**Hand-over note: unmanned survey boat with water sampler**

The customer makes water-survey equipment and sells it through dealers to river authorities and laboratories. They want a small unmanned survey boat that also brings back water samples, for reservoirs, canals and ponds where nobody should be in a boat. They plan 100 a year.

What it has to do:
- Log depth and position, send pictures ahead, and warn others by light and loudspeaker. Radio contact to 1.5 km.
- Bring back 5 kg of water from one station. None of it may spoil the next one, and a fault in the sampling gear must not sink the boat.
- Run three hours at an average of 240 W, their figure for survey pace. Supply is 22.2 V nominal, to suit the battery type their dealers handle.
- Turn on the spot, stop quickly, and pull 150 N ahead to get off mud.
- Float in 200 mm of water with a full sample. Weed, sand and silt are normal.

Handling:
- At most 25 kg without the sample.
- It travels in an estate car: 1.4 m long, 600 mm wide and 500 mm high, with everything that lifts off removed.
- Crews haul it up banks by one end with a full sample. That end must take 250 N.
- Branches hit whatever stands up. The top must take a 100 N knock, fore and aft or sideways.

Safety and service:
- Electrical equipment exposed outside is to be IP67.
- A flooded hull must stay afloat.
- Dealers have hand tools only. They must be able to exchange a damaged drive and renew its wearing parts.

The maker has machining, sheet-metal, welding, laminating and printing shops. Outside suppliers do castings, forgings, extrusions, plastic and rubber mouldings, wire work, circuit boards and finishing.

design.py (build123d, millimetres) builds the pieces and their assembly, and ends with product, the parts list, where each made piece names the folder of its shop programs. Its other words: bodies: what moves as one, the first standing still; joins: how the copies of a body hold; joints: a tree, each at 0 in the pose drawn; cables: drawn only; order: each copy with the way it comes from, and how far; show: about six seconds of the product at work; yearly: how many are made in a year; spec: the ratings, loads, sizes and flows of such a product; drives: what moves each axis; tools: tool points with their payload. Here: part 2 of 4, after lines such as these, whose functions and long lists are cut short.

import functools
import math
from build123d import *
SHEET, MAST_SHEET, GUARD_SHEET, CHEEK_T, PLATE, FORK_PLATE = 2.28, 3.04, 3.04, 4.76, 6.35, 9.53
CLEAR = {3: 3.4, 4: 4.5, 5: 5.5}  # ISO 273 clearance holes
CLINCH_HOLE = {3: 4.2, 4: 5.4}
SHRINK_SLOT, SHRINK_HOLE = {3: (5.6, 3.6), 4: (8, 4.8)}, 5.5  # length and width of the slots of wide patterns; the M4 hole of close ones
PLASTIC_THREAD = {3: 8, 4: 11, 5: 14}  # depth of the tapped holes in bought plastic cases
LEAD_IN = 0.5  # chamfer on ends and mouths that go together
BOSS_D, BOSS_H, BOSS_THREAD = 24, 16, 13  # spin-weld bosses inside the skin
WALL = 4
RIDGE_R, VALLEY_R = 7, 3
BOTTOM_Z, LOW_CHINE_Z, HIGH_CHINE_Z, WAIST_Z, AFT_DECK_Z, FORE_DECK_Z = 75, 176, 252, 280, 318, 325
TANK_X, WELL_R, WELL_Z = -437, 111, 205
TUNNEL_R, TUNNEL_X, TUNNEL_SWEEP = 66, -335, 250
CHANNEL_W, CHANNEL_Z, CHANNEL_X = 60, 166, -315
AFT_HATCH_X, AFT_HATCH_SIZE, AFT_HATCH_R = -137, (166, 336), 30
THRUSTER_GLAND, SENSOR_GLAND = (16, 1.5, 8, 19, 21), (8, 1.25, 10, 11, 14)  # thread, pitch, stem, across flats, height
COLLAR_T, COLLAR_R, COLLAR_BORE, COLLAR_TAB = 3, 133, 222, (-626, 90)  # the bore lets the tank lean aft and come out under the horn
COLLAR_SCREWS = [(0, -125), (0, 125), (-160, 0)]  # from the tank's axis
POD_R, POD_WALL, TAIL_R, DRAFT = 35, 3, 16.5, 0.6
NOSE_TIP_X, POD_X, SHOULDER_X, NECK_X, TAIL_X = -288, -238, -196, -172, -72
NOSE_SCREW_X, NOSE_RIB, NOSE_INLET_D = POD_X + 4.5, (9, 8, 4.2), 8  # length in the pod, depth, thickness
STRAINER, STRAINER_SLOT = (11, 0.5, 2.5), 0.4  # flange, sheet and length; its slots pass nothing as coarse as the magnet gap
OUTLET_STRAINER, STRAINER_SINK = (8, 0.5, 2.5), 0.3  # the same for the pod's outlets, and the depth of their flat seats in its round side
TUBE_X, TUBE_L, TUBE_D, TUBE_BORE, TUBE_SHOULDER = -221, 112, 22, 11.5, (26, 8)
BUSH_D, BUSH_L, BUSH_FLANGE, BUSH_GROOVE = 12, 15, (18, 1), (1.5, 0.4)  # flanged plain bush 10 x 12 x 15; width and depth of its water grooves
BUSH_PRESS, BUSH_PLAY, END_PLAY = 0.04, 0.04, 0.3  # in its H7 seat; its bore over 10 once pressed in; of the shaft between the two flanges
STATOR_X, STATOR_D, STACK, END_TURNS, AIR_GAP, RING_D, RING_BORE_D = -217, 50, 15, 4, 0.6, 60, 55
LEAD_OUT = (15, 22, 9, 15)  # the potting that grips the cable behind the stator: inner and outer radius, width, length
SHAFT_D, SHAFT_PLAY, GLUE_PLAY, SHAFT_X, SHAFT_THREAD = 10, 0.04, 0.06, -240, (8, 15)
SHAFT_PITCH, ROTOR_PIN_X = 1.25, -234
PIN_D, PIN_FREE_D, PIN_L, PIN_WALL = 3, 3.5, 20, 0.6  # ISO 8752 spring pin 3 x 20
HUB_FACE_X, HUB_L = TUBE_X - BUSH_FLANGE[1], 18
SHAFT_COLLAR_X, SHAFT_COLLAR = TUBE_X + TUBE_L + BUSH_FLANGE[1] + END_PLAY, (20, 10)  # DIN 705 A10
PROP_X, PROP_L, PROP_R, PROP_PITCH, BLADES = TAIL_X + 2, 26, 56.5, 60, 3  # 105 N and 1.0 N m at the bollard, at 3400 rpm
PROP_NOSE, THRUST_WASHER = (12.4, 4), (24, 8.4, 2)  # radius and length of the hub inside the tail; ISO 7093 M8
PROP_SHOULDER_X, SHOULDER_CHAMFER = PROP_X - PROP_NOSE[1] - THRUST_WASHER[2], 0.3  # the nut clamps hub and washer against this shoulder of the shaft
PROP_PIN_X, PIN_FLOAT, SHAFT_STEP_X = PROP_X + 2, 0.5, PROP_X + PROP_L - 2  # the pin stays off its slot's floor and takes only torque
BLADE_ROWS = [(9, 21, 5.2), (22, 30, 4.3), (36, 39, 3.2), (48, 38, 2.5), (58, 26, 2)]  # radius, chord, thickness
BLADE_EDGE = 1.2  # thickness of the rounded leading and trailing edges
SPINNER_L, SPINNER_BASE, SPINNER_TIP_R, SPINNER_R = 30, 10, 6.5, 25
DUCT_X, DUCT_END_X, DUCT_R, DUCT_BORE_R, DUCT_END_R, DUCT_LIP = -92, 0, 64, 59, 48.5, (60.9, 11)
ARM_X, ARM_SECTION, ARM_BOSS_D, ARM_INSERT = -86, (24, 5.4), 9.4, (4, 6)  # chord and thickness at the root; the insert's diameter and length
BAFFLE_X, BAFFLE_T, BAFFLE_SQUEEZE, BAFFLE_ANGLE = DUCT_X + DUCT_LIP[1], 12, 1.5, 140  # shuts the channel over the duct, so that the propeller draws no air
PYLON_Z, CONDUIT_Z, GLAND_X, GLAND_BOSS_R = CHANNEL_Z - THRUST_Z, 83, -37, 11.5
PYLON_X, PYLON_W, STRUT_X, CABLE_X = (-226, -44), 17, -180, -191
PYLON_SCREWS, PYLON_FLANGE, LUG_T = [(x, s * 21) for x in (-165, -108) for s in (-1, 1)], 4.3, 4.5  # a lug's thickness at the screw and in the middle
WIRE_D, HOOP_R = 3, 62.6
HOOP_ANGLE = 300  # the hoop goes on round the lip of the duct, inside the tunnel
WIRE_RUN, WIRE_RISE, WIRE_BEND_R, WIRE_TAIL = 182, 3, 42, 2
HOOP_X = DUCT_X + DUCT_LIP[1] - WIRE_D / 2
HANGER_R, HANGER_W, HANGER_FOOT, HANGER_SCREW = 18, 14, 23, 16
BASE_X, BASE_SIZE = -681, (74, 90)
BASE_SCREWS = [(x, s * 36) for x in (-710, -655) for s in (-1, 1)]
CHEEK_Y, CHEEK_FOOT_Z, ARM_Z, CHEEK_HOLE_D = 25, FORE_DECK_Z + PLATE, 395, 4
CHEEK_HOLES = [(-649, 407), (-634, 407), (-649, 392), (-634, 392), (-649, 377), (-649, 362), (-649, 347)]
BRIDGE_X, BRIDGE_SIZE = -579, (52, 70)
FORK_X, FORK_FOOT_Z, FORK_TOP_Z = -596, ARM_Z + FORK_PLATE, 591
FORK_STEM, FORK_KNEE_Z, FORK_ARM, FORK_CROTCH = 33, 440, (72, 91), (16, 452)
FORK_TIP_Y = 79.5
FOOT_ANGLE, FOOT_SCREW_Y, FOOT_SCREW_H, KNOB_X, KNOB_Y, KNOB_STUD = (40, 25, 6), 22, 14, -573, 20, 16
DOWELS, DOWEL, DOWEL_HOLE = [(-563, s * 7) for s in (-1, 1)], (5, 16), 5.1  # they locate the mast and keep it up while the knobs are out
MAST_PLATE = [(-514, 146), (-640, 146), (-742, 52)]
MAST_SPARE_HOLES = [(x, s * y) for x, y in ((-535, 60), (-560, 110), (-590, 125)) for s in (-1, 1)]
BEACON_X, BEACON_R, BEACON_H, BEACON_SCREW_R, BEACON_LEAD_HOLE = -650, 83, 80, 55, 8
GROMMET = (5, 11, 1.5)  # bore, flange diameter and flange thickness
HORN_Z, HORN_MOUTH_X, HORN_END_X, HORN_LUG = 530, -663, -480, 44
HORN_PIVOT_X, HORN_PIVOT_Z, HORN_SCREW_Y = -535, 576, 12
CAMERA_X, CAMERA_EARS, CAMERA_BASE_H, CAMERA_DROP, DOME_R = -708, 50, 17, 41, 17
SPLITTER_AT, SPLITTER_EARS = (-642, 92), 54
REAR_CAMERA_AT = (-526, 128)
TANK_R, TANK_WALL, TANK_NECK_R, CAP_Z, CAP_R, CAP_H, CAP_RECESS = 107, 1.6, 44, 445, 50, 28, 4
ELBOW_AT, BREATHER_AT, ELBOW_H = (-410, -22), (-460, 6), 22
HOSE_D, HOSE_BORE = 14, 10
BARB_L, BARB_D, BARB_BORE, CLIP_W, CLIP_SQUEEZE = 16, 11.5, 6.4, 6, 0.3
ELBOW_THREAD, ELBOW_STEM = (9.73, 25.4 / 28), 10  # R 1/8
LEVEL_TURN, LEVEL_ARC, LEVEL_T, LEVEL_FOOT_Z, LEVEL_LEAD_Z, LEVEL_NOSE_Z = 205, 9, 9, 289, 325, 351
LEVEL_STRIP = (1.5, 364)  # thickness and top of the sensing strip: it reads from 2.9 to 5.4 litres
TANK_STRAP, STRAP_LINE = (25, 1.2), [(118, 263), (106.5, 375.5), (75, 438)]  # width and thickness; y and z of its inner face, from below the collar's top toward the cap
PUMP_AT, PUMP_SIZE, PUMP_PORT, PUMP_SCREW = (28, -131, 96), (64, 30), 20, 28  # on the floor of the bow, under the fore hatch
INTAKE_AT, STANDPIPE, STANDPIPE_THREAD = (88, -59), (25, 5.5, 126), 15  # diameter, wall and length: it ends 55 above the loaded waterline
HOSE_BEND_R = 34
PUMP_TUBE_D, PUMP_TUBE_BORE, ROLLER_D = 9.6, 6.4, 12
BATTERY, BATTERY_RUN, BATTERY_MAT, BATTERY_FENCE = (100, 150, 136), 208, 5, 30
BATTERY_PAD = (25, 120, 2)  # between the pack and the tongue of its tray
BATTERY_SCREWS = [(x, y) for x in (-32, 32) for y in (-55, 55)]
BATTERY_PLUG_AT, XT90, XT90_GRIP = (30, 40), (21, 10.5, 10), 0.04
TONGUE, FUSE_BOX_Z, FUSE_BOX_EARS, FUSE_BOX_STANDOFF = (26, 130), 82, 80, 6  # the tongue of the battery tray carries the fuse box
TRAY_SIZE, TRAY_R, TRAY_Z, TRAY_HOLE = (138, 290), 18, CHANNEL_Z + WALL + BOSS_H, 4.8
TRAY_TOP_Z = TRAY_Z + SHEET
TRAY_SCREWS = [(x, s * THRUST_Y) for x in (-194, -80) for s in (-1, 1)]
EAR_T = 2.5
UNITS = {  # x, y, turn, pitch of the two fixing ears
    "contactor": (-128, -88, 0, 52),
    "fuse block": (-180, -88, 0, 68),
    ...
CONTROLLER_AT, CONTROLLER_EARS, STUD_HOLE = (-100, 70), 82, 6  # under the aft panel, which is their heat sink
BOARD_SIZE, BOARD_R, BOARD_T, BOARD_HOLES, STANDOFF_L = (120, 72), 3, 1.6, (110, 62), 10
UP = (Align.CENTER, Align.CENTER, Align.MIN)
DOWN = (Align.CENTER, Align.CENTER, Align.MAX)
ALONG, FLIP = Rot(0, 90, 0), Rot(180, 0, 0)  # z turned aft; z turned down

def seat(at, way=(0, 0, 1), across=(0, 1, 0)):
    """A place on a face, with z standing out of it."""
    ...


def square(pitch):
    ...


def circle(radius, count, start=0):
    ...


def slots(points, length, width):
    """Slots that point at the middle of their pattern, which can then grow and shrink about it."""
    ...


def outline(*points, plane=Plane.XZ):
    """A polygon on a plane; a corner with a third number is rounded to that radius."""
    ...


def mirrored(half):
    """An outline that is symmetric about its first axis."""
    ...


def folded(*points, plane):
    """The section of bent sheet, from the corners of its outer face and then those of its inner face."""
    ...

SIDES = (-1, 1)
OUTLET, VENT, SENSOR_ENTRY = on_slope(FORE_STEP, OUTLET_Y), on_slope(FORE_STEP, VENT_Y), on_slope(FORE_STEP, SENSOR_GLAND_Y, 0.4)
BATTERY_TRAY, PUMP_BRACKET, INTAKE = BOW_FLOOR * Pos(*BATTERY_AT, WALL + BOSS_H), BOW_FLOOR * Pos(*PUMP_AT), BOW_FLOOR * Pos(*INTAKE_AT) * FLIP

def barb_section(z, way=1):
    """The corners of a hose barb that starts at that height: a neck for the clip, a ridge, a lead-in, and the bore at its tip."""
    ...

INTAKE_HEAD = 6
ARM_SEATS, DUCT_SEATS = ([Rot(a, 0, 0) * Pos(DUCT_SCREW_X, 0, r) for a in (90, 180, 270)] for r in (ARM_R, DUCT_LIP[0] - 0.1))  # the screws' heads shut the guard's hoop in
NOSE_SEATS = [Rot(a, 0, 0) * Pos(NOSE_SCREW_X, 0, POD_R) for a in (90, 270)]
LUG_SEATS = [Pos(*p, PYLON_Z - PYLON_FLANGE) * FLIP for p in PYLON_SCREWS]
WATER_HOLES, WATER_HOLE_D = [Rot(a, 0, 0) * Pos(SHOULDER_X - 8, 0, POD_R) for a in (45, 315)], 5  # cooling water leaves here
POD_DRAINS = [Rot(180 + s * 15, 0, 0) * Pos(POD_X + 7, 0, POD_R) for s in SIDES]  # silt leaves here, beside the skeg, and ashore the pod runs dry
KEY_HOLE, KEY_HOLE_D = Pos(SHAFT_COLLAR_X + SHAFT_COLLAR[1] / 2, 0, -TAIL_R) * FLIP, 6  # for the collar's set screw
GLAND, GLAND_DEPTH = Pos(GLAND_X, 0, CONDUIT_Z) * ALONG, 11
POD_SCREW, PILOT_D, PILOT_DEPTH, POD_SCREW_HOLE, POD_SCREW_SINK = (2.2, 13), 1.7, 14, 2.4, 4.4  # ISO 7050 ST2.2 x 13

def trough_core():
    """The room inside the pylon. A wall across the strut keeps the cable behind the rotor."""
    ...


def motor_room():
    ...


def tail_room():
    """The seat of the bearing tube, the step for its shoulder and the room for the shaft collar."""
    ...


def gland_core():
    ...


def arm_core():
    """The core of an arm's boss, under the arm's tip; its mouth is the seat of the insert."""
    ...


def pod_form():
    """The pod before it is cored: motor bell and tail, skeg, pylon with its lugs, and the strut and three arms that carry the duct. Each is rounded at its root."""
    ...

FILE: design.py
def make_pod():
    (d, pitch), core = THRUSTER_GLAND[:2], arm_core()
    with BuildPart() as pod:
        add(pod_form())
        add([motor_room(), tail_room(), trough_core(), gland_core(), *(p * core for p in ARM_SEATS)], mode=Mode.SUBTRACT)
        with Locations(GLAND):  # M16 x 1.5
            Hole(d / 2, GLAND_DEPTH)
            Hole((d - pitch) / 2, GLAND_DEPTH + 2 * pitch)
        with Locations(*WATER_HOLES, *POD_DRAINS):
            Hole(WATER_HOLE_D / 2, 2 * POD_WALL)
            Cylinder(OUTLET_STRAINER[0] / 2 + 0.1, 2 * STRAINER_SINK, mode=Mode.SUBTRACT)  # flat seat of the strainer
        with Locations(KEY_HOLE):
            Hole(KEY_HOLE_D / 2, 2 * POD_WALL)
        with Locations(*LUG_SEATS):
            Hole(SHRINK_HOLE / 2, LUG_T + 1)
        with Locations(*NOSE_SEATS):
            CounterSinkHole(POD_SCREW_HOLE / 2, POD_SCREW_SINK / 2, POD_WALL + 1, 90)
    return pod.part


def make_arm_insert():
    with BuildPart() as insert:
        Cylinder(ARM_INSERT[0] / 2, ARM_INSERT[1], align=DOWN)
        Hole(1.5)
    return insert.part


def make_tunnel_baffle():
    """Closed-cell sponge: a block in the channel, and a crescent between duct and tunnel. The sketch's x and y are the thruster's y and z."""
    side, top, spread = CHANNEL_W / 2 + BAFFLE_SQUEEZE, PYLON_Z + BAFFLE_SQUEEZE, math.radians(BAFFLE_ANGLE / 2)
    tip = (2 * TUNNEL_R * math.sin(spread), 2 * TUNNEL_R * math.cos(spread))
    with BuildPart() as baffle:
        with BuildSketch() as flat:
            Circle(TUNNEL_R + BAFFLE_SQUEEZE / 2)
            add(outline((side + 2, TUNNEL_R / 2), (side, top, 4), (-side, top, 4), (-side - 2, TUNNEL_R / 2), plane=Plane.XY))
            fillet(flat.vertices().filter_by_position(Axis.Y, TUNNEL_R / 2, TUNNEL_R), RIDGE_R - 1)
            Polygon((0, 0), tip, (tip[0], 2 * top), (-tip[0], 2 * top), (-tip[0], tip[1]), align=None, mode=Mode.INTERSECT)
            Circle(DUCT_R - BAFFLE_SQUEEZE / 2, mode=Mode.SUBTRACT)
            with Locations((0, CONDUIT_Z - PYLON_W / 2 + 0.5)):
                RectangleRounded(PYLON_W - 1, PYLON_Z, 6, align=(Align.CENTER, Align.MIN), mode=Mode.SUBTRACT)
        extrude(amount=BAFFLE_T)
    return baffle.part


def nose_form(wall=0):
    """The nose as a solid body; with a wall, the room inside it."""
    with BuildPart() as form:
        with BuildSketch(Plane.XZ):
            with BuildLine():
                side = Spline((NOSE_TIP_X + wall, 7 - wall / 2), (POD_X - 27 + wall / 2, 26 - 0.8 * wall), (POD_X, POD_R - wall), tangents=[(0.5, 1), (1, 0.03)])
                Polyline(side @ 1, (POD_X, 0), (NOSE_TIP_X + wall, 0), side @ 0)
            make_face()
        revolve(axis=Axis.X)
    return form.part


def nose_moulding():
    """A shell with four ribs that stand out of it and centre it in the pod."""
    length, depth, thick = NOSE_RIB
    with BuildPart() as nose:
        with BuildSketch(Plane.YZ.offset(POD_X + length)):
            with PolarLocations(POD_R - POD_WALL - 0.25, 4):
                Rectangle(depth, thick, align=(Align.MAX, Align.CENTER))
        extrude(amount=-4 * length, taper=-DRAFT)
        with Locations((POD_X, 0, 0)):
            envelope = nose_form(1) + Box(2 * length, 2 * POD_R, 2 * POD_R, align=(Align.MIN, Align.CENTER, Align.CENTER), mode=Mode.PRIVATE)
        add(envelope, mode=Mode.INTERSECT)
        add(nose_form() - nose_form(POD_WALL - 0.4))
        with Locations(Pos(NOSE_TIP_X, 0, 0) * ALONG):  # cooling water enters here
            Cylinder(NOSE_INLET_D / 2, 2 * POD_WALL, align=UP, mode=Mode.SUBTRACT)
    return nose.part


def make_nose_cone():
    with BuildPart() as nose:
        add(nose_moulding())
        with Locations(*NOSE_SEATS):
            Hole(PILOT_D / 2, PILOT_DEPTH)
    return nose.part


def cup_strainer(size, hole_d, slits):
    """A slotted cup whose flange lies on z = 0."""
    (flange_d, sheet, length), r = size, (hole_d - GLUE_PLAY) / 2
    with BuildPart() as strainer:
        with BuildSketch():
            Circle(r - sheet)
            with GridLocations(2 * STRAINER_SLOT, 1, slits, 1):
                Rectangle(STRAINER_SLOT, flange_d, mode=Mode.SUBTRACT)
        extrude(amount=sheet)
        revolve(outline((r - sheet, -length), (r - 0.2, -length), (r, 0.3 - length), (r, 0), (flange_d / 2, 0), (flange_d / 2, sheet), (r - sheet, sheet)))
    return strainer.part


def make_inlet_strainer():
    return cup_strainer(STRAINER, NOSE_INLET_D, 7)


def make_outlet_strainer():
    return cup_strainer(OUTLET_STRAINER, WATER_HOLE_D, 3)


def duct_moulding():
    lip_r, lip_l = DUCT_LIP
    with BuildPart() as duct:
        with BuildSketch(Plane.XZ):
            with BuildLine():
                outside = Spline((DUCT_X + lip_l, DUCT_R), (-60, 63), (-34, 58.8), (DUCT_END_X, DUCT_END_R), tangents=[(1, -0.015), (1, -0.36)])
                inside = Spline((-70, DUCT_BORE_R - 0.05), (-46, 57.6), (DUCT_END_X, DUCT_END_R - 2.5), tangents=[(1, -0.015), (1, -0.36)])
                Line(outside @ 1, inside @ 1)
                Polyline(inside @ 0, (DUCT_X + 0.5, DUCT_BORE_R + 0.2), (DUCT_X, DUCT_BORE_R + 0.5), (DUCT_X, lip_r - 0.3), (DUCT_X + lip_l, lip_r), outside @ 0)
            make_face()
        revolve(axis=Axis.X)
    return duct.part


def make_duct():
    with BuildPart() as duct:
        add(duct_moulding())
        with Locations(*DUCT_SEATS):
            Hole(CLEAR[3] / 2, 2 * POD_WALL)
    return duct.part


def blade_section(chord, thick):
    """Two arcs between round edges: it works alike ahead and astern."""
    x, y = (chord - BLADE_EDGE) / 2, BLADE_EDGE / 2
    with BuildSketch() as section:
        with BuildLine():
            for s in SIDES:
                ThreePointArc((-s * x, s * y), (0, s * thick / 2), (s * x, s * y))
                ThreePointArc((s * x, s * y), (s * chord / 2, 0), (s * x, -s * y))
        make_face()
    return section.sketch


def make_port_propeller():
    """Three blades of constant pitch, left-handed."""
    middle, (nose_r, nose_l) = PROP_X + PROP_L / 2, PROP_NOSE
    with BuildPart() as prop:
        with BuildPart(mode=Mode.PRIVATE) as blade:
            for r, chord, thick in BLADE_ROWS:
                with BuildSketch(Plane.XY.offset(r)):
                    with Locations((middle, 0)):
                        add(blade_section(chord, thick), rotation=90 - math.degrees(math.atan(PROP_PITCH / (2 * math.pi * r))))
            loft()
            Cylinder(PROP_R, 400, rotation=(0, 90, 0), mode=Mode.INTERSECT)
        revolve(outline((PROP_X - nose_l, 0), (PROP_X - nose_l, nose_r), (PROP_X, nose_r), (PROP_X, TAIL_R), (PROP_X + PROP_L, TAIL_R), (PROP_X + PROP_L, 0)), Axis.X)
        with Locations(*(Rot(k * 360 / BLADES, 0, 0) for k in range(BLADES))):
            add(blade.part)
        Cylinder(SHAFT_THREAD[0] / 2 + 0.1, 400, rotation=(0, 90, 0), mode=Mode.SUBTRACT)
        with Locations((PROP_PIN_X + PIN_D / 2 + PIN_FLOAT, 0, 0)):  # slot for the drive pin
            Box(10, PIN_FREE_D + 0.3, PIN_L + 6, align=(Align.MAX, Align.CENTER, Align.CENTER), mode=Mode.SUBTRACT)
    return prop.part


def make_starboard_propeller():
    with BuildPart() as prop:
        add(make_port_propeller())
        mirror(about=Plane.XZ, mode=Mode.REPLACE)
    return prop.part


def make_thrust_washer():
    d, bore, thick = THRUST_WASHER
    with BuildPart() as washer:
        Cylinder(d / 2, thick, align=UP)
        Hole(bore / 2)
    return washer.part


SPINNER_THREAD, SPINNER_DRILL = 15, 18.5
SPANNER_HOLES, SPANNER_HOLE = [p * Pos(0, 0, SPINNER_BASE / 2) * ALONG for p in circle(TAIL_R, 2)], (4.2, 5)  # diameter and depth, for the 4 mm pin of a DIN 1810 B hook spanner


def make_spinner():
    """Tail cone that is the propeller's nut."""
    with BuildPart() as spinner:
        with BuildSketch(Plane.XZ):
            with BuildLine():
                rim = Polyline((SPINNER_TIP_R, SPINNER_L), (0, SPINNER_L), (0, 0), (TAIL_R - LEAD_IN, 0), (TAIL_R, LEAD_IN), (TAIL_R, SPINNER_BASE))
                RadiusArc(rim @ 1, rim @ 0, -SPINNER_R)
            make_face()
        revolve(axis=Axis.Z)
        with Locations(FLIP):
            Hole(SHAFT_THREAD[0] / 2, SPINNER_THREAD)
            CounterSinkHole(3.4, SHAFT_THREAD[0] / 2 + LEAD_IN, SPINNER_DRILL, 90)
        with Locations(*SPANNER_HOLES):
            Hole(SPANNER_HOLE[0] / 2, SPANNER_HOLE[1])
    return spinner.part


SHAFT_L = SHAFT_STEP_X + SHAFT_THREAD[1] - SHAFT_X
SHAFT_RELIEF = (6.2, 3.15)


def make_shaft():
    r, seat_r, thread_r = (SHAFT_D - SHAFT_PLAY) / 2, (SHAFT_THREAD[0] - SHAFT_PLAY) / 2, SHAFT_THREAD[0] / 2
    shoulder, step = PROP_SHOULDER_X - SHAFT_X, SHAFT_STEP_X - SHAFT_X
    with BuildPart() as shaft:
        revolve(outline((0, 0), (r - LEAD_IN, 0), (r, LEAD_IN), (r, shoulder - SHOULDER_CHAMFER), (r - SHOULDER_CHAMFER, shoulder), (seat_r, shoulder),
                        (seat_r, step), (SHAFT_RELIEF[0] / 2, step), (SHAFT_RELIEF[0] / 2, step + SHAFT_RELIEF[1]),
                        (thread_r, step + SHAFT_RELIEF[1]), (thread_r, SHAFT_L - 1), (thread_r - 1, SHAFT_L), (0, SHAFT_L)))
        with Locations(*((0, 0, x - SHAFT_X) for x in (ROTOR_PIN_X, PROP_PIN_X))):
            Cylinder(PIN_D / 2, SHAFT_D + 2, rotation=(0, 90, 0), mode=Mode.SUBTRACT)
    return shaft.part


def make_bearing_tube():
    r, (shoulder_d, shoulder_l) = (TUBE_D - GLUE_PLAY) / 2, TUBE_SHOULDER
    with BuildPart() as tube:
        revolve(outline((TUBE_BORE / 2, 0), (r - LEAD_IN, 0), (r, LEAD_IN), (r, TUBE_L - shoulder_l), (shoulder_d / 2, TUBE_L - shoulder_l), (shoulder_d / 2, TUBE_L - LEAD_IN),
                        (shoulder_d / 2 - LEAD_IN, TUBE_L), (TUBE_BORE / 2, TUBE_L)))
        with Locations(FLIP, Pos(0, 0, TUBE_L)):  # the seats of the bushes
            CounterSinkHole(BUSH_D / 2, BUSH_D / 2 + LEAD_IN, BUSH_L, 90)
    return tube.part


HUB_BOSS_D, HUB_DISC, HUB_SPIGOT, HUB_THRUST_D = 20, (12, 14), 17, BUSH_FLANGE[0]  # faces of the disc and the spigot, from the boss's end
HUB_VENTS, HUB_VENT_D, HUB_PIN_Z = circle(19, 4, 45), 8, ROTOR_PIN_X - HUB_FACE_X + HUB_L


def make_rotor_hub():
    """Carries the magnet ring; z runs aft from the end of its boss."""
    bore_r, boss_r, spigot_r = SHAFT_D / 2, HUB_BOSS_D / 2, (RING_BORE_D - GLUE_PLAY) / 2
    with BuildPart() as hub:
        revolve(outline((bore_r, LEAD_IN), (bore_r + LEAD_IN, 0), (boss_r - LEAD_IN, 0), (boss_r, LEAD_IN), (boss_r, HUB_DISC[0]), (RING_D / 2, HUB_DISC[0]), (RING_D / 2, HUB_DISC[1]),
                        (spigot_r, HUB_DISC[1]), (spigot_r, HUB_SPIGOT - LEAD_IN), (spigot_r - LEAD_IN, HUB_SPIGOT), (HUB_THRUST_D / 2, HUB_SPIGOT), (HUB_THRUST_D / 2, HUB_L),
                        (bore_r + LEAD_IN, HUB_L), (bore_r, HUB_L - LEAD_IN)))
        with Locations(*HUB_VENTS):
            Hole(HUB_VENT_D / 2)
        with Locations((0, 0, HUB_PIN_Z)):
            Cylinder(PIN_D / 2, HUB_BOSS_D + 2, rotation=(0, 90, 0), mode=Mode.SUBTRACT)
    return hub.part


def make_stator():
    """As fitted, its -x points up."""
    inner, outer, width, length = LEAD_OUT
    with BuildPart() as stator:
        with BuildSketch():
            Circle(STATOR_D / 2)
            with PolarLocations(STATOR_D / 2, 12, 15):  # slot mouths
                Rectangle(4, 2, mode=Mode.SUBTRACT)
        extrude(amount=STACK)
        with Locations((0, 0, STACK / 2)):
            with PolarLocations(19, 12):  # potted coils
                Box(8, 7, STACK + 2 * END_TURNS)
        with Locations((-inner, 0, STACK)):  # the cable is potted in here
            Box(outer - inner, width, length, align=(Align.MAX, Align.CENTER, Align.MIN))
        Hole(TUBE_D / 2)
    return stator.part


MAGNET_RING_X = HUB_FACE_X - HUB_L + HUB_DISC[1]


def make_magnet_ring():
    with BuildPart() as ring:
        with Locations((0, 0, STATOR_X - MAGNET_RING_X)):
            with PolarLocations(27.5, 14):
                Box(4.4, 9, STACK, align=UP)
        Cylinder(STATOR_D / 2 + AIR_GAP, 60, mode=Mode.SUBTRACT)
        revolve(outline((RING_BORE_D / 2, LEAD_IN), (RING_BORE_D / 2 + LEAD_IN, 0), (RING_D / 2, 0), (RING_D / 2, STATOR_X + STACK + 1 - MAGNET_RING_X), (RING_BORE_D / 2, STATOR_X + STACK + 1 - MAGNET_RING_X)))
        Cylinder(RING_D / 2, 60, mode=Mode.INTERSECT)
    return ring.part


def make_shaft_bush():
    """Its flange lies on z = 0. Three grooves lead water over the flange and along the bore, and flush out grit."""
    (flange_d, flange_t), (width, depth) = BUSH_FLANGE, BUSH_GROOVE
    bore_r, r, end = (SHAFT_D + BUSH_PLAY) / 2, (BUSH_D + BUSH_PRESS) / 2, flange_t - BUSH_L
    with BuildPart() as bush:
        revolve(outline((bore_r, end + 0.3), (bore_r + 0.3, end), (r - 0.4, end), (r, end + 0.8), (r, 0), (flange_d / 2, 0), (flange_d / 2, flange_t),
                        (bore_r + 0.3, flange_t), (bore_r, flange_t - 0.3)))
        with Locations((0, 0, flange_t)):
            with PolarLocations(bore_r, 3):
                Box(2 * depth, width, BUSH_L, align=DOWN, mode=Mode.SUBTRACT)
                Box(flange_d / 2, width, depth, align=(Align.MIN, Align.CENTER, Align.MAX), mode=Mode.SUBTRACT)
    return bush.part


def make_shaft_collar():
    with BuildPart() as collar:
        Cylinder(SHAFT_COLLAR[0] / 2, SHAFT_COLLAR[1], align=UP)
        Hole(SHAFT_D / 2)
        with Locations((0, 0, SHAFT_COLLAR[1] / 2)):
            Cylinder(2.5, SHAFT_COLLAR[0], rotation=(0, 90, 0), align=UP, mode=Mode.SUBTRACT)
    return collar.part


def make_gland(size, cable_d):
    d, _, stem, across, height = size
    with BuildPart() as gland:
        with BuildSketch():
            RegularPolygon(across / 2, 6, major_radius=False)
        extrude(amount=3.5)
        revolve(outline((0, -stem), (d / 2, -stem), (d / 2, 5.5), (across / 2, 5.5), (across / 2, 0.8 * height, across / 4), (across / 3, height), (0, height)))
        Hole(cable_d / 2)
    return gland.part


def make_guard_wire():
    """One bar of the weed guard, lying under the axis."""
    rise = math.radians(WIRE_RISE)
    with BuildPart() as wire:
        with BuildLine(Plane.XZ) as path:
            run = PolarLine((HOOP_X - WIRE_D / 2, -HOOP_R), WIRE_RUN, direction=(-math.cos(rise), math.sin(rise)))
            bend = JernArc(run @ 1, run % 1, WIRE_BEND_R, WIRE_RISE - 90)
            Line(bend @ 1, bend @ 1 + (0, WIRE_TAIL))
        with BuildSketch(Plane((HOOP_X - WIRE_D / 2, 0, -HOOP_R), z_dir=(-math.cos(rise), 0, math.sin(rise)))):
            Circle(WIRE_D / 2)
        sweep(path=path.line)
    return wire.part


def make_guard_hoop():
    with BuildPart() as hoop:
        with BuildSketch(Plane.XZ.rotated((-HOOP_ANGLE / 2, 0, 0))):
            with Locations((HOOP_X, -HOOP_R)):
                Circle(WIRE_D / 2)
        revolve(axis=Axis.X, revolution_arc=HOOP_ANGLE)
    return hoop.part


def hanger_blank(length):
    """The disc that gathers the wires, with a strap of that length."""
    with BuildSketch() as flat:
        Circle(HANGER_R)
        Rectangle(HANGER_W, length, align=(Align.CENTER, Align.MIN))
        fillet(flat.vertices().filter_by_position(Axis.Y, 1, HANGER_R), 5)
    return flat.sketch


def make_guard_hanger():
    t = GUARD_SHEET
    with BuildPart() as hanger:
        extrude(hanger_blank(PYLON_Z / 2), t)
        extrude(outline((HANGER_R, 0), (PYLON_Z, 0, 2 * t), (PYLON_Z, HANGER_FOOT), (PYLON_Z - t, HANGER_FOOT), (PYLON_Z - t, t, t), (HANGER_R, t), plane=Plane.YZ), HANGER_W / 2, both=True)
        with Locations(seat((0, PYLON_Z, HANGER_SCREW), (0, 1, 0), (1, 0, 0))):
            Hole(CLEAR[4] / 2, 2 * t)
    return hanger.part


# ---- mast
def make_mast_base():
    with BuildPart() as base:
        with BuildSketch():
            with Locations((BASE_X, 0)):
                RectangleRounded(*BASE_SIZE, 4)
        extrude(amount=PLATE)
        with Locations(*((*p, PLATE) for p in BASE_SCREWS)):
            Hole(SHRINK_HOLE / 2)
    return base.part


def make_mast_cheek():
    """Side plate of the mast bracket; the sketch's y is the boat's z."""
    tip, heel = BRIDGE_X + BRIDGE_SIZE[0] / 2, BASE_X + BASE_SIZE[0] / 2 - 2
    with BuildPart() as cheek:
        with BuildSketch() as flat:
            with BuildLine():
                Polyline((heel, CHEEK_FOOT_Z), (-686, CHEEK_FOOT_Z), (-686, CHEEK_FOOT_Z + 3), (-660, CHEEK_FOOT_Z + 7), (-659, 416), (-624, 416), (-625, 385), (-609, 385), (-607, ARM_Z),
                         (tip, ARM_Z), (tip, ARM_Z - 5))
                RadiusArc((tip, ARM_Z - 5), (heel, CHEEK_FOOT_Z), -190)
            make_face()
            for corner, radius in (((-660, CHEEK_FOOT_Z + 7), 14), ((-659, 416), 9), ((-624, 416), 9), ((-625, 385), 7), ((-609, 385), 7)):
                fillet(flat.vertices().sort_by_distance((*corner, 0))[0], radius)
            with Locations(*CHEEK_HOLES):
                Circle(CHEEK_HOLE_D / 2, mode=Mode.SUBTRACT)
        extrude(amount=CHEEK_T)
    return cheek.part


def make_mast_bridge():
    with BuildPart() as bridge:
        with BuildSketch():
            with Locations((BRIDGE_X, 0)):
                RectangleRounded(*BRIDGE_SIZE, 3)
        extrude(amount=FORK_PLATE)
        with Locations(*((KNOB_X, s * KNOB_Y, FORK_PLATE) for s in SIDES)):  # M5
            Hole(2.5)
        with Locations(*DOWELS):
            Hole(DOWEL[0] / 2)
    return bridge.part


FOOT_HOLES = [*(Pos(KNOB_X - FORK_X, s * KNOB_Y, FOOT_ANGLE[2]) for s in SIDES), *(seat((FOOT_ANGLE[2], s * FOOT_SCREW_Y, FOOT_SCREW_H), (1, 0, 0)) for s in SIDES)]
FOOT_DOWELS = [Pos(x - FORK_X, y, FOOT_ANGLE[2]) for x, y in DOWELS]


def make_mast_foot():
    """Aluminium angle; its corner lies on the y axis."""
    flat, upright, wall = FOOT_ANGLE
    with BuildPart() as foot:
        extrude(outline((0, 0), (flat, 0), (flat, wall), (wall, wall), (wall, upright), (0, upright)), FORK_STEM, both=True)
        with Locations(*FOOT_HOLES):
            Hole(CLEAR[5] / 2, wall)
        with Locations(*FOOT_DOWELS):
            Hole(DOWEL_HOLE / 2, wall)
    return foot.part


FORK_THREAD, FORK_DRILL = 10, 13
FORK_TIPS = [seat((s * FORK_TIP_Y, FORK_TOP_Z, FORK_PLATE / 2), (0, 1, 0), (1, 0, 0)) for s in SIDES]


def make_mast_fork():
    """The sketch's x and y are the boat's y and z."""
    (inner, outer), (crotch_r, crotch_z) = FORK_ARM, FORK_CROTCH
    half = [(FORK_STEM, FORK_FOOT_Z), (FORK_STEM, FORK_KNEE_Z, 30), (outer, FORK_TOP_Z - 3), (outer, FORK_TOP_Z), (inner, FORK_TOP_Z), (crotch_r + 2, crotch_z, crotch_r + 4)]
    with BuildPart() as fork:
        extrude(outline(*half, *((-p[0], *p[1:]) for p in half[::-1]), plane=Plane.XY), FORK_PLATE)
        with Locations(*((s * FOOT_SCREW_Y, FORK_FOOT_Z + FOOT_SCREW_H, FORK_PLATE) for s in SIDES)):  # M5
            Hole(2.5)
        with Locations(*FORK_TIPS):  # M4
            Hole(2, FORK_THREAD)
            Hole(1.65, FORK_DRILL)
    return fork.part


FORK_SCREWS = [(FORK_X - FORK_PLATE / 2, s * FORK_TIP_Y) for s in SIDES]
HORN_SCREWS = [(HORN_PIVOT_X, s * HORN_SCREW_Y) for s in SIDES]
BEACON_SCREWS = [(Pos(BEACON_X, 0) * p).position for p in circle(BEACON_SCREW_R, 3)]
MAST_TAPPED = [*((CAMERA_X, s * CAMERA_EARS / 2) for s in SIDES), *((SPLITTER_AT[0] + s * SPLITTER_EARS / 2, SPLITTER_AT[1]) for s in SIDES)]  # M3


def make_mast_plate():
    with BuildPart() as plate:
        with BuildSketch():
            add(outline(*mirrored([(*p, 4) for p in MAST_PLATE]), plane=Plane.XY))
            with Locations(*FORK_SCREWS, *HORN_SCREWS, *BEACON_SCREWS):
                Circle(CLEAR[4] / 2, mode=Mode.SUBTRACT)
            with Locations(*MAST_SPARE_HOLES, REAR_CAMERA_AT):
                Circle(CLEAR[3] / 2, mode=Mode.SUBTRACT)
            with Locations((BEACON_X, 0)):
                Circle(BEACON_LEAD_HOLE / 2, mode=Mode.SUBTRACT)
            with Locations(*MAST_TAPPED):
                Circle(1.5, mode=Mode.SUBTRACT)
        extrude(amount=MAST_SHEET)
    return plate.part


def make_knob():
    with BuildPart() as knob:
        with BuildSketch():
            Circle(11)
            with PolarLocations(13, 6):
                Circle(3.6, mode=Mode.SUBTRACT)
        extrude(amount=9)
        Cylinder(2.5, KNOB_STUD, align=DOWN)
    return knob.part


def make_grommet():
    """Its upper flange lies on z = 0."""
    bore, flange_d, flange_t = GROMMET
    with BuildPart() as grommet:
        with Locations((0, 0, flange_t / 2), (0, 0, -MAST_SHEET - flange_t / 2)):
            Cylinder(flange_d / 2, flange_t)
        fillet(grommet.edges(), 0.4 * flange_t)
        Cylinder(BEACON_LEAD_HOLE / 2, MAST_SHEET, align=DOWN)
        Hole(bore / 2)
    return grommet.part


SKIRT_SCREWS = [p * Pos(0, 0, 15) * ALONG for p in circle(BEACON_R - 8.2, 2, 120)]


def make_beacon_base():
    with BuildPart() as base:
        revolve(outline((0, 2), (BEACON_R - 6, 2), (BEACON_R - 6, 0), (BEACON_R, 0), (BEACON_R - 5, 10), (BEACON_R - 12, 10), (BEACON_R - 12, 22), (0, 22)))
        with Locations(*circle(BEACON_SCREW_R, 3)):
            Cylinder(6, 3, align=UP)
            Cylinder(2, PLASTIC_THREAD[4], align=UP, mode=Mode.SUBTRACT)
        with Locations(*SKIRT_SCREWS):  # the screws that lock the lens
            Cylinder(1.5, 5, align=DOWN)
            Cone(2.8, 2, 1.6, align=UP)
    return base.part


def make_beacon_lens():
    with BuildPart() as lens:
        revolve(outline((BEACON_R - 11.9, 10), (BEACON_R - 8, 10), (BEACON_R - 9, 24), (BEACON_R - 15, BEACON_H - 4, 10), (0, BEACON_H), (0, BEACON_H - 2), (BEACON_R - 17, BEACON_H - 6, 8),
                        (BEACON_R - 11.9, 24)))
        with Locations((0, 0, 12)):
            with PolarLocations(BEACON_R - 8.5, 4, 75):  # catches
                Box(3, 10, 9, align=UP)
                with Locations((1.5, 0, 2)):
                    Box(2, 6, 5.5, align=UP, mode=Mode.SUBTRACT)
            with PolarLocations(BEACON_R - 8.8, 24, 7.5):  # ribs on the skirt
                Box(2, 1.2, 11, align=UP)
        with Locations((0, 0, 24)):  # the bead over the skirt
            Torus(BEACON_R - 9.2, 1.2)
        for k in range(8):  # flutes that spread the light
            r, z = BEACON_R - 12 - 0.51 * k, 29 + 5 * k
            revolve(outline((r + 0.3, z - 2), (r + 0.3, z + 2), (r - 1.4, z)))
        with Locations(*SKIRT_SCREWS):
            Hole(CLEAR[3] / 2, 5)
    return lens.part


def make_beacon_lamps():
    with BuildPart() as lamps:
        with BuildSketch(Plane.XY.offset(22)):
            RegularPolygon(57, 8, major_radius=False)
        extrude(amount=46)
        for face in lamps.faces().filter_by(Plane.XY, reverse=True):
            with Locations(face):
                with GridLocations(21, 21, 2, 2):  # one lens to each LED
                    Cone(9, 6, 4, align=UP)
                Cylinder(2.5, 2, align=UP)  # the screw of each panel
    return lamps.part


HORN_ROWS = [(HORN_MOUTH_X, 92, 80, 24), (-635, 84, 78, 28), (-600, 74, 76, 32), (-562, 72, 74, 34)]  # x, width, height, corner


def make_horn():
    """Horn loudspeaker, about its own axis."""
    lug_top = HORN_PIVOT_Z - HORN_Z + 7
    with BuildPart() as horn:
        for x, width, height, corner in HORN_ROWS:
            with BuildSketch(Plane.YZ.offset(x)):
                RectangleRounded(width, height, corner)
        loft()
        revolve(outline((-570, 0), (-570, 34), (-538, 35), (-528, 43, 5), (HORN_END_X - 6, 44), (HORN_END_X - 2, 42), (HORN_END_X - 2, 0)), Axis.X)  # neck and driver
        for (x, width, height, corner), length in ((HORN_ROWS[0], 4), (HORN_ROWS[-1], -3)):  # the rim of the mouth and the seam at the neck
            with BuildSketch(Plane.YZ.offset(x)):
                RectangleRounded(width + 2, height + 2, corner + 1)
            extrude(amount=length)
        revolve(outline((HORN_END_X - 13, 43.2), (HORN_END_X - 12, 43.2), (HORN_END_X - 12, 45), (HORN_END_X - 13, 45)), Axis.X, mode=Mode.SUBTRACT)  # the seam of the end cap
        for x, width, height, corner in (HORN_ROWS[0], (-590, 30, 30, 14)):  # the bell
            with BuildSketch(Plane.YZ.offset(x)):
                RectangleRounded(width - 6, height - 6, corner - 3)
        loft(mode=Mode.SUBTRACT)
        with Locations(*(Rot(30 * k + 15, 0, 0) for k in range(12))):  # ribs along the driver and across its end
            with Locations((HORN_END_X - 26, 0, 43)):
                Box(46, 2.5, 3)
            with Locations((HORN_END_X - 1, 0, 29)):
                Box(4, 3.5, 27)
        revolve(outline((HORN_END_X - 3, 14), (HORN_END_X + 1, 14), (HORN_END_X + 1, 17), (HORN_END_X - 3, 17)), Axis.X)
        with BuildSketch(Plane.YZ.offset(HORN_END_X + 1)):  # the lowest sector is closed, and runs on under the driver as a keel
            Polygon((-4, -15), (-11.5, -44.5), (11.5, -44.5), (4, -15), align=None)
        extrude(amount=-50)
        for s in SIDES:  # screw channels, each with its screw's head
            with Locations(seat((-512, s * 40, -10), (-1, s * -0.2, -0.42), (0.42, 0, -1))):
                Cone(5.5, 2.5, 46, align=UP)
                Cylinder(4.2, 9, align=DOWN, mode=Mode.SUBTRACT)
                Cylinder(2.8, 2, align=DOWN)
        extrude(outline((HORN_PIVOT_X - 14, 22), (HORN_PIVOT_X + 14, 22), (HORN_PIVOT_X + 8, lug_top, 6), (HORN_PIVOT_X - 8, lug_top, 6)), HORN_LUG / 2, both=True)
        with Locations(*(seat((HORN_PIVOT_X, s * HORN_LUG / 2, HORN_PIVOT_Z - HORN_Z), (0, s, 0), (1, 0, 0)) for s in SIDES)):
            Hole(2.5, PLASTIC_THREAD[5])
        add(make_horn_cover(), mode=Mode.SUBTRACT)
    return horn.part


def make_horn_cover():
    """The driver's brass end cover, behind the ribs."""
    with BuildPart() as cover:
        with BuildSketch(Plane.YZ.offset(HORN_END_X - 2)):
            Circle(40)
        extrude(amount=1)
        with Locations(*(seat((HORN_END_X - 1, s * 33, 0), (1, 0, 0)) for s in SIDES)):  # its two screws
            Cylinder(2.8, 1.8, align=UP)
    return cover.part


HORN_BRACKET_W, HORN_BRACKET_H = 20, FORK_TOP_Z - HORN_PIVOT_Z + 8

def make_horn_bracket():
    """Its web lies against z = 0 from below."""
    inner, outer = HORN_LUG / 2, HORN_LUG / 2 + SHEET
    with BuildPart() as bracket:
        extrude(folded((-outer, -HORN_BRACKET_H), (-outer, 0), (outer, 0), (outer, -HORN_BRACKET_H),
                       (inner, -HORN_BRACKET_H), (inner, -SHEET), (-inner, -SHEET), (-inner, -HORN_BRACKET_H), plane=Plane.YZ), HORN_BRACKET_W / 2, both=True)
        with GridLocations(1, 2 * HORN_SCREW_Y, 1, 2):
            Hole(CLINCH_HOLE[4] / 2)
        with Locations((0, 0, HORN_PIVOT_Z - FORK_TOP_Z)):
            Cylinder(CLEAR[5] / 2, 3 * outer, rotation=(90, 0, 0), mode=Mode.SUBTRACT)
    return bracket.part


def ears(pitch, hole=CLEAR[3]):
    """The fixing strip under a boxed unit."""
    with BuildSketch() as strip:
        RectangleRounded(14, pitch + 3 * hole, 4)
        with GridLocations(1, pitch, 1, 2):
            Circle(hole / 2, mode=Mode.SUBTRACT)
    return strip.sketch


def make_camera_base():
    """The camera's three pieces and its dome hang from z = 0."""
    with BuildPart() as base:
        extrude(ears(CAMERA_EARS), -EAR_T)
        with BuildSketch():
            RectangleRounded(38, 38, 5)
        extrude(amount=-CAMERA_BASE_H)
        with BuildSketch(Plane.XY.offset(-CAMERA_BASE_H)):  # the bezel that holds the dome, and its four screws
            RectangleRounded(42, 42, 5)
        extrude(amount=5)
        with Locations(*(p * Pos(0, 0, -CAMERA_BASE_H) for p in square(33))):
            Cylinder(1.8, 1.2, align=DOWN)
        revolve(outline((0, -CAMERA_BASE_H), (4.05, -CAMERA_BASE_H), (4.05, -12), (7.1, -12), (7.1, -8.8), (0, -8.8)), mode=Mode.SUBTRACT)  # pan bearing
    return base.part


def make_camera_yoke():
    with BuildPart() as yoke:
        revolve(outline((0, -8.9), (7, -8.9), (7, -11.9), (4, -11.9), (4, -CAMERA_BASE_H - 0.5), (14, -CAMERA_BASE_H - 0.5), (14, -CAMERA_BASE_H - 4), (0, -CAMERA_BASE_H - 4)))
        for s in SIDES:
            with BuildSketch(Plane.XZ.offset(s * 11.5)):
                SlotCenterPoint((0, -(CAMERA_DROP + CAMERA_BASE_H + 5) / 2), (0, -CAMERA_DROP), 8)
                with Locations((0, -CAMERA_DROP)):
                    Circle(1.55, mode=Mode.SUBTRACT)
            extrude(amount=1.5, both=True)
    return yoke.part


def make_camera_head():
    with BuildPart() as head:
        with Locations((0, 0, -CAMERA_DROP)):
            Cylinder(9, 19.8, rotation=(90, 0, 0))
            Cylinder(1.5, 26, rotation=(90, 0, 0))
            Cylinder(5.5, 13.5, rotation=(0, -90, 0), align=UP)
    return head.part


def make_camera_dome():
    with BuildPart() as dome:
        with BuildSketch(Plane.XZ):
            for radius, mode in ((DOME_R, Mode.ADD), (DOME_R - 1, Mode.SUBTRACT)):
                SlotCenterPoint((0, 0), (0, -CAMERA_DROP), 2 * radius, mode=mode)
            with Locations((0, -CAMERA_BASE_H)):
                Rectangle(2 * DOME_R, 2 * CAMERA_DROP, align=(Align.MIN, Align.MAX), mode=Mode.INTERSECT)
        revolve(axis=Axis.Z)
    return dome.part


def make_rear_camera():
    with BuildPart() as camera:
        Box(16, 19, 19, align=DOWN)
        fillet(camera.edges().filter_by(Axis.X), 2)
        with Locations((8, 0, -10)):
            Cylinder(5, 2, rotation=(0, 90, 0), align=UP)
        Hole(1.5, PLASTIC_THREAD[3])
    return camera.part


def boxed_unit(size, pitch, posts=(), fins=0, hole=CLEAR[3]):
    """A cased unit with two fixing ears along y, and terminal posts on its lid."""
    with BuildPart() as unit:
        Box(*size, align=UP)
        fillet(unit.edges().filter_by(Axis.Z), 3)
        extrude(ears(pitch, hole), EAR_T)
        if fins:
            with Locations((0, 0, size[2])):
                with GridLocations(4, 1, fins, 1):
                    Box(2, size[1] - 30, 5, align=DOWN, mode=Mode.SUBTRACT)
        if posts:
            with Locations(*((*p, size[2]) for p in posts)):
                Cylinder(3, POST_H, align=UP)
    return unit.part


POST_H = 5
SPLITTER, CONTROLLER, FUSE_BLOCK, RADIO, VIDEO_LINK, AUTOPILOT, CONTACTOR = (42, 44, 16), (36, 66, 22), (32, 56, 22), (34, 56, 18), (24, 50, 26), (44, 70, 16), (38, 48)
FUSE_BOX = (40, 68, 28)
CONTROLLER_POSTS = {"plus": (10, -26), "minus": (-10, -26), "phases": (0, 26)}
FUSE_POSTS = {"plus in": (-9, 10), "port": (9, 0), "starboard": (9, 20), "minus in": (-9, -20), "minus out": (9, -20)}
CONTACTOR_POSTS = {"in": (9, 0), "out": (-9, 0)}


def make_splitter():
    return boxed_unit(SPLITTER, SPLITTER_EARS)


def make_speed_controller():
    return boxed_unit(CONTROLLER, CONTROLLER_EARS, CONTROLLER_POSTS.values(), hole=STUD_HOLE)


def make_fuse_box():
    return boxed_unit(FUSE_BOX, FUSE_BOX_EARS)


def make_fuse_block():
    return boxed_unit(FUSE_BLOCK, UNITS["fuse block"][3], FUSE_POSTS.values())


def make_radio():
    return boxed_unit(RADIO, UNITS["radio"][3])


def make_video_link():
    return boxed_unit(VIDEO_LINK, UNITS["video link"][3], fins=5)


def make_autopilot():
    return boxed_unit(AUTOPILOT, UNITS["autopilot"][3])


def make_contactor():
    with BuildPart() as contactor:
        extrude(ears(UNITS["contactor"][3]), EAR_T)
        Cylinder(CONTACTOR[0] / 2, CONTACTOR[1], align=UP)
        with Locations(*((*p, CONTACTOR[1]) for p in CONTACTOR_POSTS.values())):
            Cylinder(3, POST_H, align=UP)
    return contactor.part


# ---- trays
UNIT_PLACES = {name: Pos(x, y, TRAY_TOP_Z) * Rot(0, 0, turn) for name, (x, y, turn, _) in UNITS.items()}
UNIT_SEATS = [UNIT_PLACES[name] * Pos(0, s * unit[3] / 2) for name, unit in UNITS.items() for s in SIDES]
BOARD_SEATS = [Pos(AFT_HATCH_X + a * BOARD_HOLES[0] / 2, b * BOARD_HOLES[1] / 2, TRAY_Z) for a in SIDES for b in SIDES]


def make_electronics_tray():
    with BuildPart() as tray:
        with BuildSketch():
            with Locations((AFT_HATCH_X, 0)):
                RectangleRounded(*TRAY_SIZE, TRAY_R)
            with Locations(*TRAY_SCREWS):
                Circle(TRAY_HOLE / 2, mode=Mode.SUBTRACT)
            with Locations(*((p.position.X, p.position.Y) for p in (*UNIT_SEATS, *BOARD_SEATS))):
                Circle(CLINCH_HOLE[3] / 2, mode=Mode.SUBTRACT)
            with Locations((AFT_HATCH_X, 0)):  # air under the board
                RectangleRounded(BOARD_HOLES[0] - 24, BOARD_HOLES[1] - 16, 8, mode=Mode.SUBTRACT)
        extrude(amount=SHEET)
    return tray.part


def make_power_board():
    with BuildPart() as board:
        with BuildSketch():
            RectangleRounded(*BOARD_SIZE, BOARD_R)
            with GridLocations(*BOARD_HOLES, 2, 2):
                Circle(1.6, mode=Mode.SUBTRACT)
        extrude(amount=BOARD_T)
    return board.part


FENCE_INSIDE = (BATTERY[0] / 2 + 0.5, (BATTERY[1] + BATTERY_PAD[2]) / 2 + 0.5)
BATTERY_Y = -BATTERY_PAD[2] / 2
FENCE_W = (BATTERY[0] - 15, BATTERY[1] - 15)
TONGUE_X = (FENCE_W[0] - TONGUE[0]) / 2
TONGUE_SEAT = seat((TONGUE_X, FENCE_INSIDE[1], FUSE_BOX_Z), (0, 1, 0), (1, 0, 0))  # on the battery's side; y points down
TONGUE_HOLES = [TONGUE_SEAT * Pos(0, s * FUSE_BOX_EARS / 2) for s in SIDES]


def make_battery_tray():
    """A floor with four upturned fences; the starboard one goes on up as a tongue."""
    with BuildPart() as tray:
        for plane, inner, width in ((Plane.XZ, FENCE_INSIDE[0], FENCE_W[1]), (Plane.YZ, FENCE_INSIDE[1], FENCE_W[0])):
            outer = inner + SHEET
            extrude(folded((-outer, BATTERY_FENCE), (-outer, 0), (outer, 0), (outer, BATTERY_FENCE),
                           (inner, BATTERY_FENCE), (inner, SHEET), (-inner, SHEET), (-inner, BATTERY_FENCE), plane=plane), width / 2, both=True)
        with Locations((TONGUE_X, FENCE_INSIDE[1], BATTERY_FENCE)):
            Box(TONGUE[0], SHEET, TONGUE[1] - BATTERY_FENCE, align=(Align.CENTER, Align.MIN, Align.MIN))
        with Locations(*BATTERY_SCREWS):
            Hole(TRAY_HOLE / 2)
        with Locations(*TONGUE_HOLES):
            Hole(CLINCH_HOLE[3] / 2, 2 * SHEET)
    return tray.part


def make_battery_mat():
    with BuildPart() as mat:
        with BuildSketch():
            RectangleRounded(*FENCE_W, 4)
            with Locations(*BATTERY_SCREWS):
                Circle(5, mode=Mode.SUBTRACT)
        extrude(amount=BATTERY_MAT)
    return mat.part


def make_battery_pad():
    with BuildPart() as pad:
        Box(*BATTERY_PAD, align=(Align.CENTER, Align.MIN, Align.MAX))
    return pad.part


def make_battery():
    with BuildPart() as battery:
        Box(*BATTERY, align=UP)
        fillet(battery.edges().filter_by(Axis.Z), 8)
        chamfer(battery.edges().group_by(Axis.Z)[-1], 2)
        with Locations((*BATTERY_PLUG_AT, BATTERY[2])):  # XT90 socket
            Box(*XT90, align=DOWN, mode=Mode.SUBTRACT)
    return battery.part


def make_battery_plug():
    with BuildPart() as plug:
        Box(XT90[0] + XT90_GRIP, XT90[1] + XT90_GRIP, XT90[2], align=DOWN)
        Box(23, 12, 16, align=UP)
        with GridLocations(11, 1, 2, 1):  # one lead to each contact
            Hole(3.5)
    return plug.part


def make_battery_strap():
    top, side, fence = SHEET + BATTERY_MAT + BATTERY[2], BATTERY[1] / 2, FENCE_INSIDE[1] + SHEET
    port, starboard = ([(s * fence, 0), (s * fence, BATTERY_FENCE), (BATTERY_Y + s * side, top - 2), (BATTERY_Y + s * (side - 2), top)] for s in SIDES)
    with BuildPart() as strap:
        with BuildSketch(Plane.YZ):
            inside = outline(*starboard, *port[::-1], plane=Plane.XY)
            offset(inside, 1.2)
            add(inside, mode=Mode.SUBTRACT)
        extrude(amount=12.5, both=True)
        with Locations((0, -20, top + 1)):  # cam buckle
            Box(31, 28, 8, align=UP)
    return strap.part


# ---- sampler
def make_tank_collar():
    tab_x, tab_w = COLLAR_TAB
    with BuildPart() as collar:
        with BuildSketch() as flat:
            Circle(COLLAR_R)
            with Locations((tab_x - TANK_X, 0)):
                RectangleRounded(80, tab_w, 10, align=(Align.MIN, Align.CENTER))
            fillet(flat.vertices().filter_by_position(Axis.X, -COLLAR_R, -COLLAR_R + 15), 20)
            Circle(COLLAR_BORE / 2, mode=Mode.SUBTRACT)
            add(slots(COLLAR_SCREWS, *SHRINK_SLOT[4]), mode=Mode.SUBTRACT)
        extrude(amount=COLLAR_T)
    return collar.part


def tank_section(wall):
    return outline((0, WELL_Z + wall), (TANK_R - wall, WELL_Z + wall, 16 - wall), (TANK_R - wall, 378 - wall / 2, 28 - wall), (77 - wall, 410 - wall / 2, 16 + wall),
                   (76 - wall, CAP_Z - 2 - wall, 12 - wall), (TANK_NECK_R - wall, CAP_Z - 1 - wall), (TANK_NECK_R - wall, CAP_Z + CAP_H - CAP_RECESS - 2), (0, CAP_Z + CAP_H - CAP_RECESS - 2))


def make_tank():
    with BuildPart() as tank:
        revolve(tank_section(0))
        for turn in (-72, 108):  # handle lugs
            with BuildSketch(Plane.XZ.rotated((0, 0, turn))):
                add(outline((70, 436), (80, 436), (101, 412, 12), (103, 380), (70, 380), plane=Plane.XY))
                with Locations((87.5, 411.5)):
                    Circle(5, mode=Mode.SUBTRACT)
            extrude(amount=4, both=True)
        revolve(tank_section(TANK_WALL), mode=Mode.SUBTRACT)
    return tank.part


def make_tank_cap():
    top = CAP_Z + CAP_H
    with BuildPart() as cap:
        revolve(outline((TANK_NECK_R + 0.3, CAP_Z), (CAP_R, CAP_Z), (CAP_R, top, 1.5), (CAP_R - 5, top), (CAP_R - 6, top - CAP_RECESS), (0, top - CAP_RECESS),
                        (0, top - CAP_RECESS - 2), (TANK_NECK_R + 0.3, top - CAP_RECESS - 2)))
        with Locations((BREATHER_AT[0] - TANK_X, BREATHER_AT[1], top - CAP_RECESS)):
            Cone(9, 4, 16, align=UP)
            Hole(1.5)
        with Locations((ELBOW_AT[0] - TANK_X, ELBOW_AT[1], top - CAP_RECESS)):
            Cylinder(7, ELBOW_STEM + 2, align=DOWN)
            Hole(ELBOW_THREAD[0] / 2)
    return cap.part


def make_tank_strap():
    """It runs athwart over the cap; its eyelets lie under the two side screws of the tank's collar."""
    (width, thick), foot, half = TANK_STRAP, WAIST_Z + COLLAR_T, [*STRAP_LINE, (CAP_R, CAP_Z + CAP_H)]
    (low_y, low_z), (high_y, high_z) = STRAP_LINE[1:]
    with BuildPart() as strap:
        with BuildSketch(Plane.YZ):
            inside = outline(*half, *((-y, z) for y, z in half[::-1]), plane=Plane.XY)
            offset(inside, thick)
            add(inside, mode=Mode.SUBTRACT)
            with Locations((0, foot)):
                Rectangle(300, 50, align=(Align.CENTER, Align.MAX), mode=Mode.SUBTRACT)
            with Locations(*((y, foot) for _, y in COLLAR_SCREWS[:2])):
                Rectangle(18, thick, align=(Align.CENTER, Align.MIN))
        extrude(amount=width / 2, both=True)
        with Locations(*((0, y, foot + thick) for _, y in COLLAR_SCREWS[:2])):
            Hole(CLEAR[4] / 2, 2 * thick)
        with Locations(seat((0, (low_y + high_y) / 2, (low_z + high_z) / 2), (0, high_z - low_z, low_y - high_y), (1, 0, 0))):  # cam buckle
            Box(31, 28, 8, align=UP)
    return strap.part


ELBOW_TOP = Vector(*ELBOW_AT, CAP_Z + CAP_H - CAP_RECESS + ELBOW_H + 3)
ELBOW = Location(Plane(ELBOW_TOP, z_dir=(-0.3, -1, -0.3)))
ELBOW_UPRIGHT = ELBOW.inverse() * Pos(ELBOW_TOP)


def make_elbow():
    """Hose elbow in the cap; the corner of its bore is the origin, and its barb lies along z."""
    with BuildPart() as elbow:
        Sphere(7)
        revolve(outline((0, 0), (HOSE_BORE / 2 + 0.2, 0), *barb_section(10)[1:-1], (0, 10 + BARB_L)))
        with Locations(ELBOW_UPRIGHT):
            Cylinder(6.5, ELBOW_H + 3, align=DOWN)
            Cylinder(ELBOW_THREAD[0] / 2, ELBOW_H + 3 + ELBOW_STEM, align=DOWN)
            Cylinder(3.3, ELBOW_H + 3 + ELBOW_STEM, align=DOWN, mode=Mode.SUBTRACT)
        Cylinder(BARB_BORE / 2, 10 + BARB_L, align=UP, mode=Mode.SUBTRACT)
        Sphere(3.6, mode=Mode.SUBTRACT)
    return elbow.part


LEVEL_SOCKET = Rot(0, 0, LEVEL_ARC / 2) * Pos(TANK_R + 3, 0, LEVEL_LEAD_Z) * ALONG


def make_level_sensor():
    """Stuck to the tank's wall and built about the tank's axis. Its lead unplugs, so that it comes out with the tank."""
    strip_t, top = LEVEL_STRIP
    with BuildPart() as sensor:
        revolve(outline((TANK_R, LEVEL_FOOT_Z), (TANK_R + LEVEL_T, LEVEL_FOOT_Z, 2), (TANK_R + LEVEL_T, LEVEL_LEAD_Z, 40), (TANK_R + strip_t, LEVEL_NOSE_Z),
                        (TANK_R + strip_t, top), (TANK_R, top)), revolution_arc=LEVEL_ARC)
        with Locations(LEVEL_SOCKET):
            Cylinder(2, LEVEL_T, align=UP, mode=Mode.SUBTRACT)
    return sensor.part


def hose(path):
    with BuildPart() as tube:
        with BuildSketch(Plane(path @ 0, z_dir=path % 0)):
            Circle(HOSE_D / 2)
            Circle(HOSE_BORE / 2, mode=Mode.SUBTRACT)
        sweep(path=path)
    return tube.part


def ahead(place, by):
    """The point that lies so far along a seat's z."""
    return (place * Pos(0, 0, by)).position


PUMP = PUMP_BRACKET * Rot(-90, 0, 0)  # z out of the head's cover, inboard; y down
PUMP_PORTS = [PUMP * seat((s * PUMP_PORT, -PUMP_SIZE[0] / 2 - 4, PUMP_SIZE[1] / 2), (0, -1, 0), (1, 0, 0)) for s in SIDES]


OUTLET_BARBS = [OUTLET * Pos(0, 0, 4), OUTLET * FLIP * Pos(0, 0, 12)]
ELBOW_BARB = ELBOW * Pos(0, 0, 10)
STANDPIPE_TOP = INTAKE * FLIP * Pos(0, 0, STANDPIPE[2])
INTAKE_BARB = STANDPIPE_TOP * Pos(0, 0, INTAKE_HEAD)
HOSE_RISE = BARB_L + HOSE_BEND_R + 2


def make_tank_hose():
    low, high = ahead(OUTLET_BARBS[0], BARB_L + 2), ahead(ELBOW_BARB, BARB_L + 2)
    with BuildLine() as path:
        Line(OUTLET_BARBS[0].position, low)
        Spline(low, (-636, -150, 341), (-561, -143, 383), (-481, -122, 430), (-437, -89, 465), high, tangents=[low - OUTLET_BARBS[0].position, ELBOW_BARB.position - high])
        Line(high, ELBOW_BARB.position)
    return hose(path.wire())


def make_delivery_hose():
    with BuildLine() as path:
        FilletPolyline(PUMP_PORTS[0].position, ahead(PUMP_PORTS[0], HOSE_RISE), ahead(OUTLET_BARBS[1], 38), OUTLET_BARBS[1].position, radius=HOSE_BEND_R)
    return hose(path.wire())


def make_suction_hose():
    with BuildLine() as path:
        FilletPolyline(INTAKE_BARB.position, ahead(INTAKE_BARB, HOSE_RISE), ahead(PUMP_PORTS[1], HOSE_RISE), PUMP_PORTS[1].position, radius=HOSE_BEND_R)
    return hose(path.wire())


def make_hose_clip():
    """Nylon ratchet clip, drawn closed."""
    inner = HOSE_D / 2 - CLIP_SQUEEZE
    with BuildPart() as clip:
        with BuildSketch():
            Circle(inner + 1.5)
            with Locations((0, inner + 2.5)):
                RectangleRounded(10, 4, 1)
            Circle(inner, mode=Mode.SUBTRACT)
        extrude(amount=CLIP_W)
    return clip.part


def make_pump():
    """Head and gear motor of the peristaltic pump; the head's back lies on z = 0."""
    side, depth = PUMP_SIZE
    with BuildPart() as port:
        revolve(outline((0, 0), (7, 0), (7, 4), *barb_section(4)[:-1], (0, 4 + BARB_L)))
    with BuildPart() as pump:
        with BuildSketch():
            RectangleRounded(side, side, 5)
        extrude(amount=depth)
        revolve(outline((0, 0), (18.5, 0), (18.5, -28), (17, -28), (17, -74), (0, -74)))
        revolve(outline((0, -12), (3.05, -12), (3.05, 7), (PUMP_PORT + PUMP_TUBE_D / 2, 7), (PUMP_PORT + PUMP_TUBE_D / 2, depth - 7), (0, depth - 7)), mode=Mode.SUBTRACT)
        for s in SIDES:
            with Locations(seat((s * PUMP_PORT, 0, depth / 2), (0, -1, 0), (1, 0, 0))):
                with Locations((0, 0, side / 2)):
                    add(port.part)
                Cylinder(PUMP_TUBE_D / 2, side / 2 - 2, align=UP, mode=Mode.SUBTRACT)
                Cylinder(PUMP_TUBE_BORE / 2, side, align=UP, mode=Mode.SUBTRACT)
        with Locations(*(Pos(s * PUMP_SCREW, 0, 0) * FLIP for s in SIDES)):
            Hole(2, PLASTIC_THREAD[4])
    return pump.part


def make_pump_rotor():
    middle, orbit = PUMP_SIZE[1] / 2, PUMP_PORT + PUMP_TUBE_D / 2 - (PUMP_TUBE_D - PUMP_TUBE_BORE) - ROLLER_D / 2
    with BuildPart() as rotor:
        revolve(outline((0, -11.9), (3, -11.9), (3, 7.1), (20, 7.1), (20, middle - 6), (5, middle - 6), (5, middle + 6), (20, middle + 6), (20, 2 * middle - 7.1), (0, 2 * middle - 7.1)))
        with Locations((0, 0, middle)):
            with PolarLocations(orbit, 3, 30):
                Cylinder(ROLLER_D / 2, 13)
    return rotor.part


def make_pump_tube():
    leg = -PUMP_SIZE[0] / 2 + 2
    with BuildPart() as tube:
        with BuildLine(Plane.XY.offset(PUMP_SIZE[1] / 2)) as path:
            Line((-PUMP_PORT, leg), (-PUMP_PORT, 0))
            ThreePointArc((-PUMP_PORT, 0), (0, PUMP_PORT), (PUMP_PORT, 0))
            Line((PUMP_PORT, 0), (PUMP_PORT, leg))
        with BuildSketch(Plane((-PUMP_PORT, leg, PUMP_SIZE[1] / 2), z_dir=(0, 1, 0))):
            Circle(PUMP_TUBE_D / 2)
            Circle(PUMP_TUBE_BORE / 2, mode=Mode.SUBTRACT)
        sweep(path=path.line)
    return tube.part


PUMP_BRACKET_TOP, PUMP_BRACKET_DROP, PUMP_BRACKET_REACH, PUMP_BRACKET_W, PUMP_MOTOR_HOLE = 28, PUMP_AT[2] - WALL - BOSS_H, 48, 68, 38
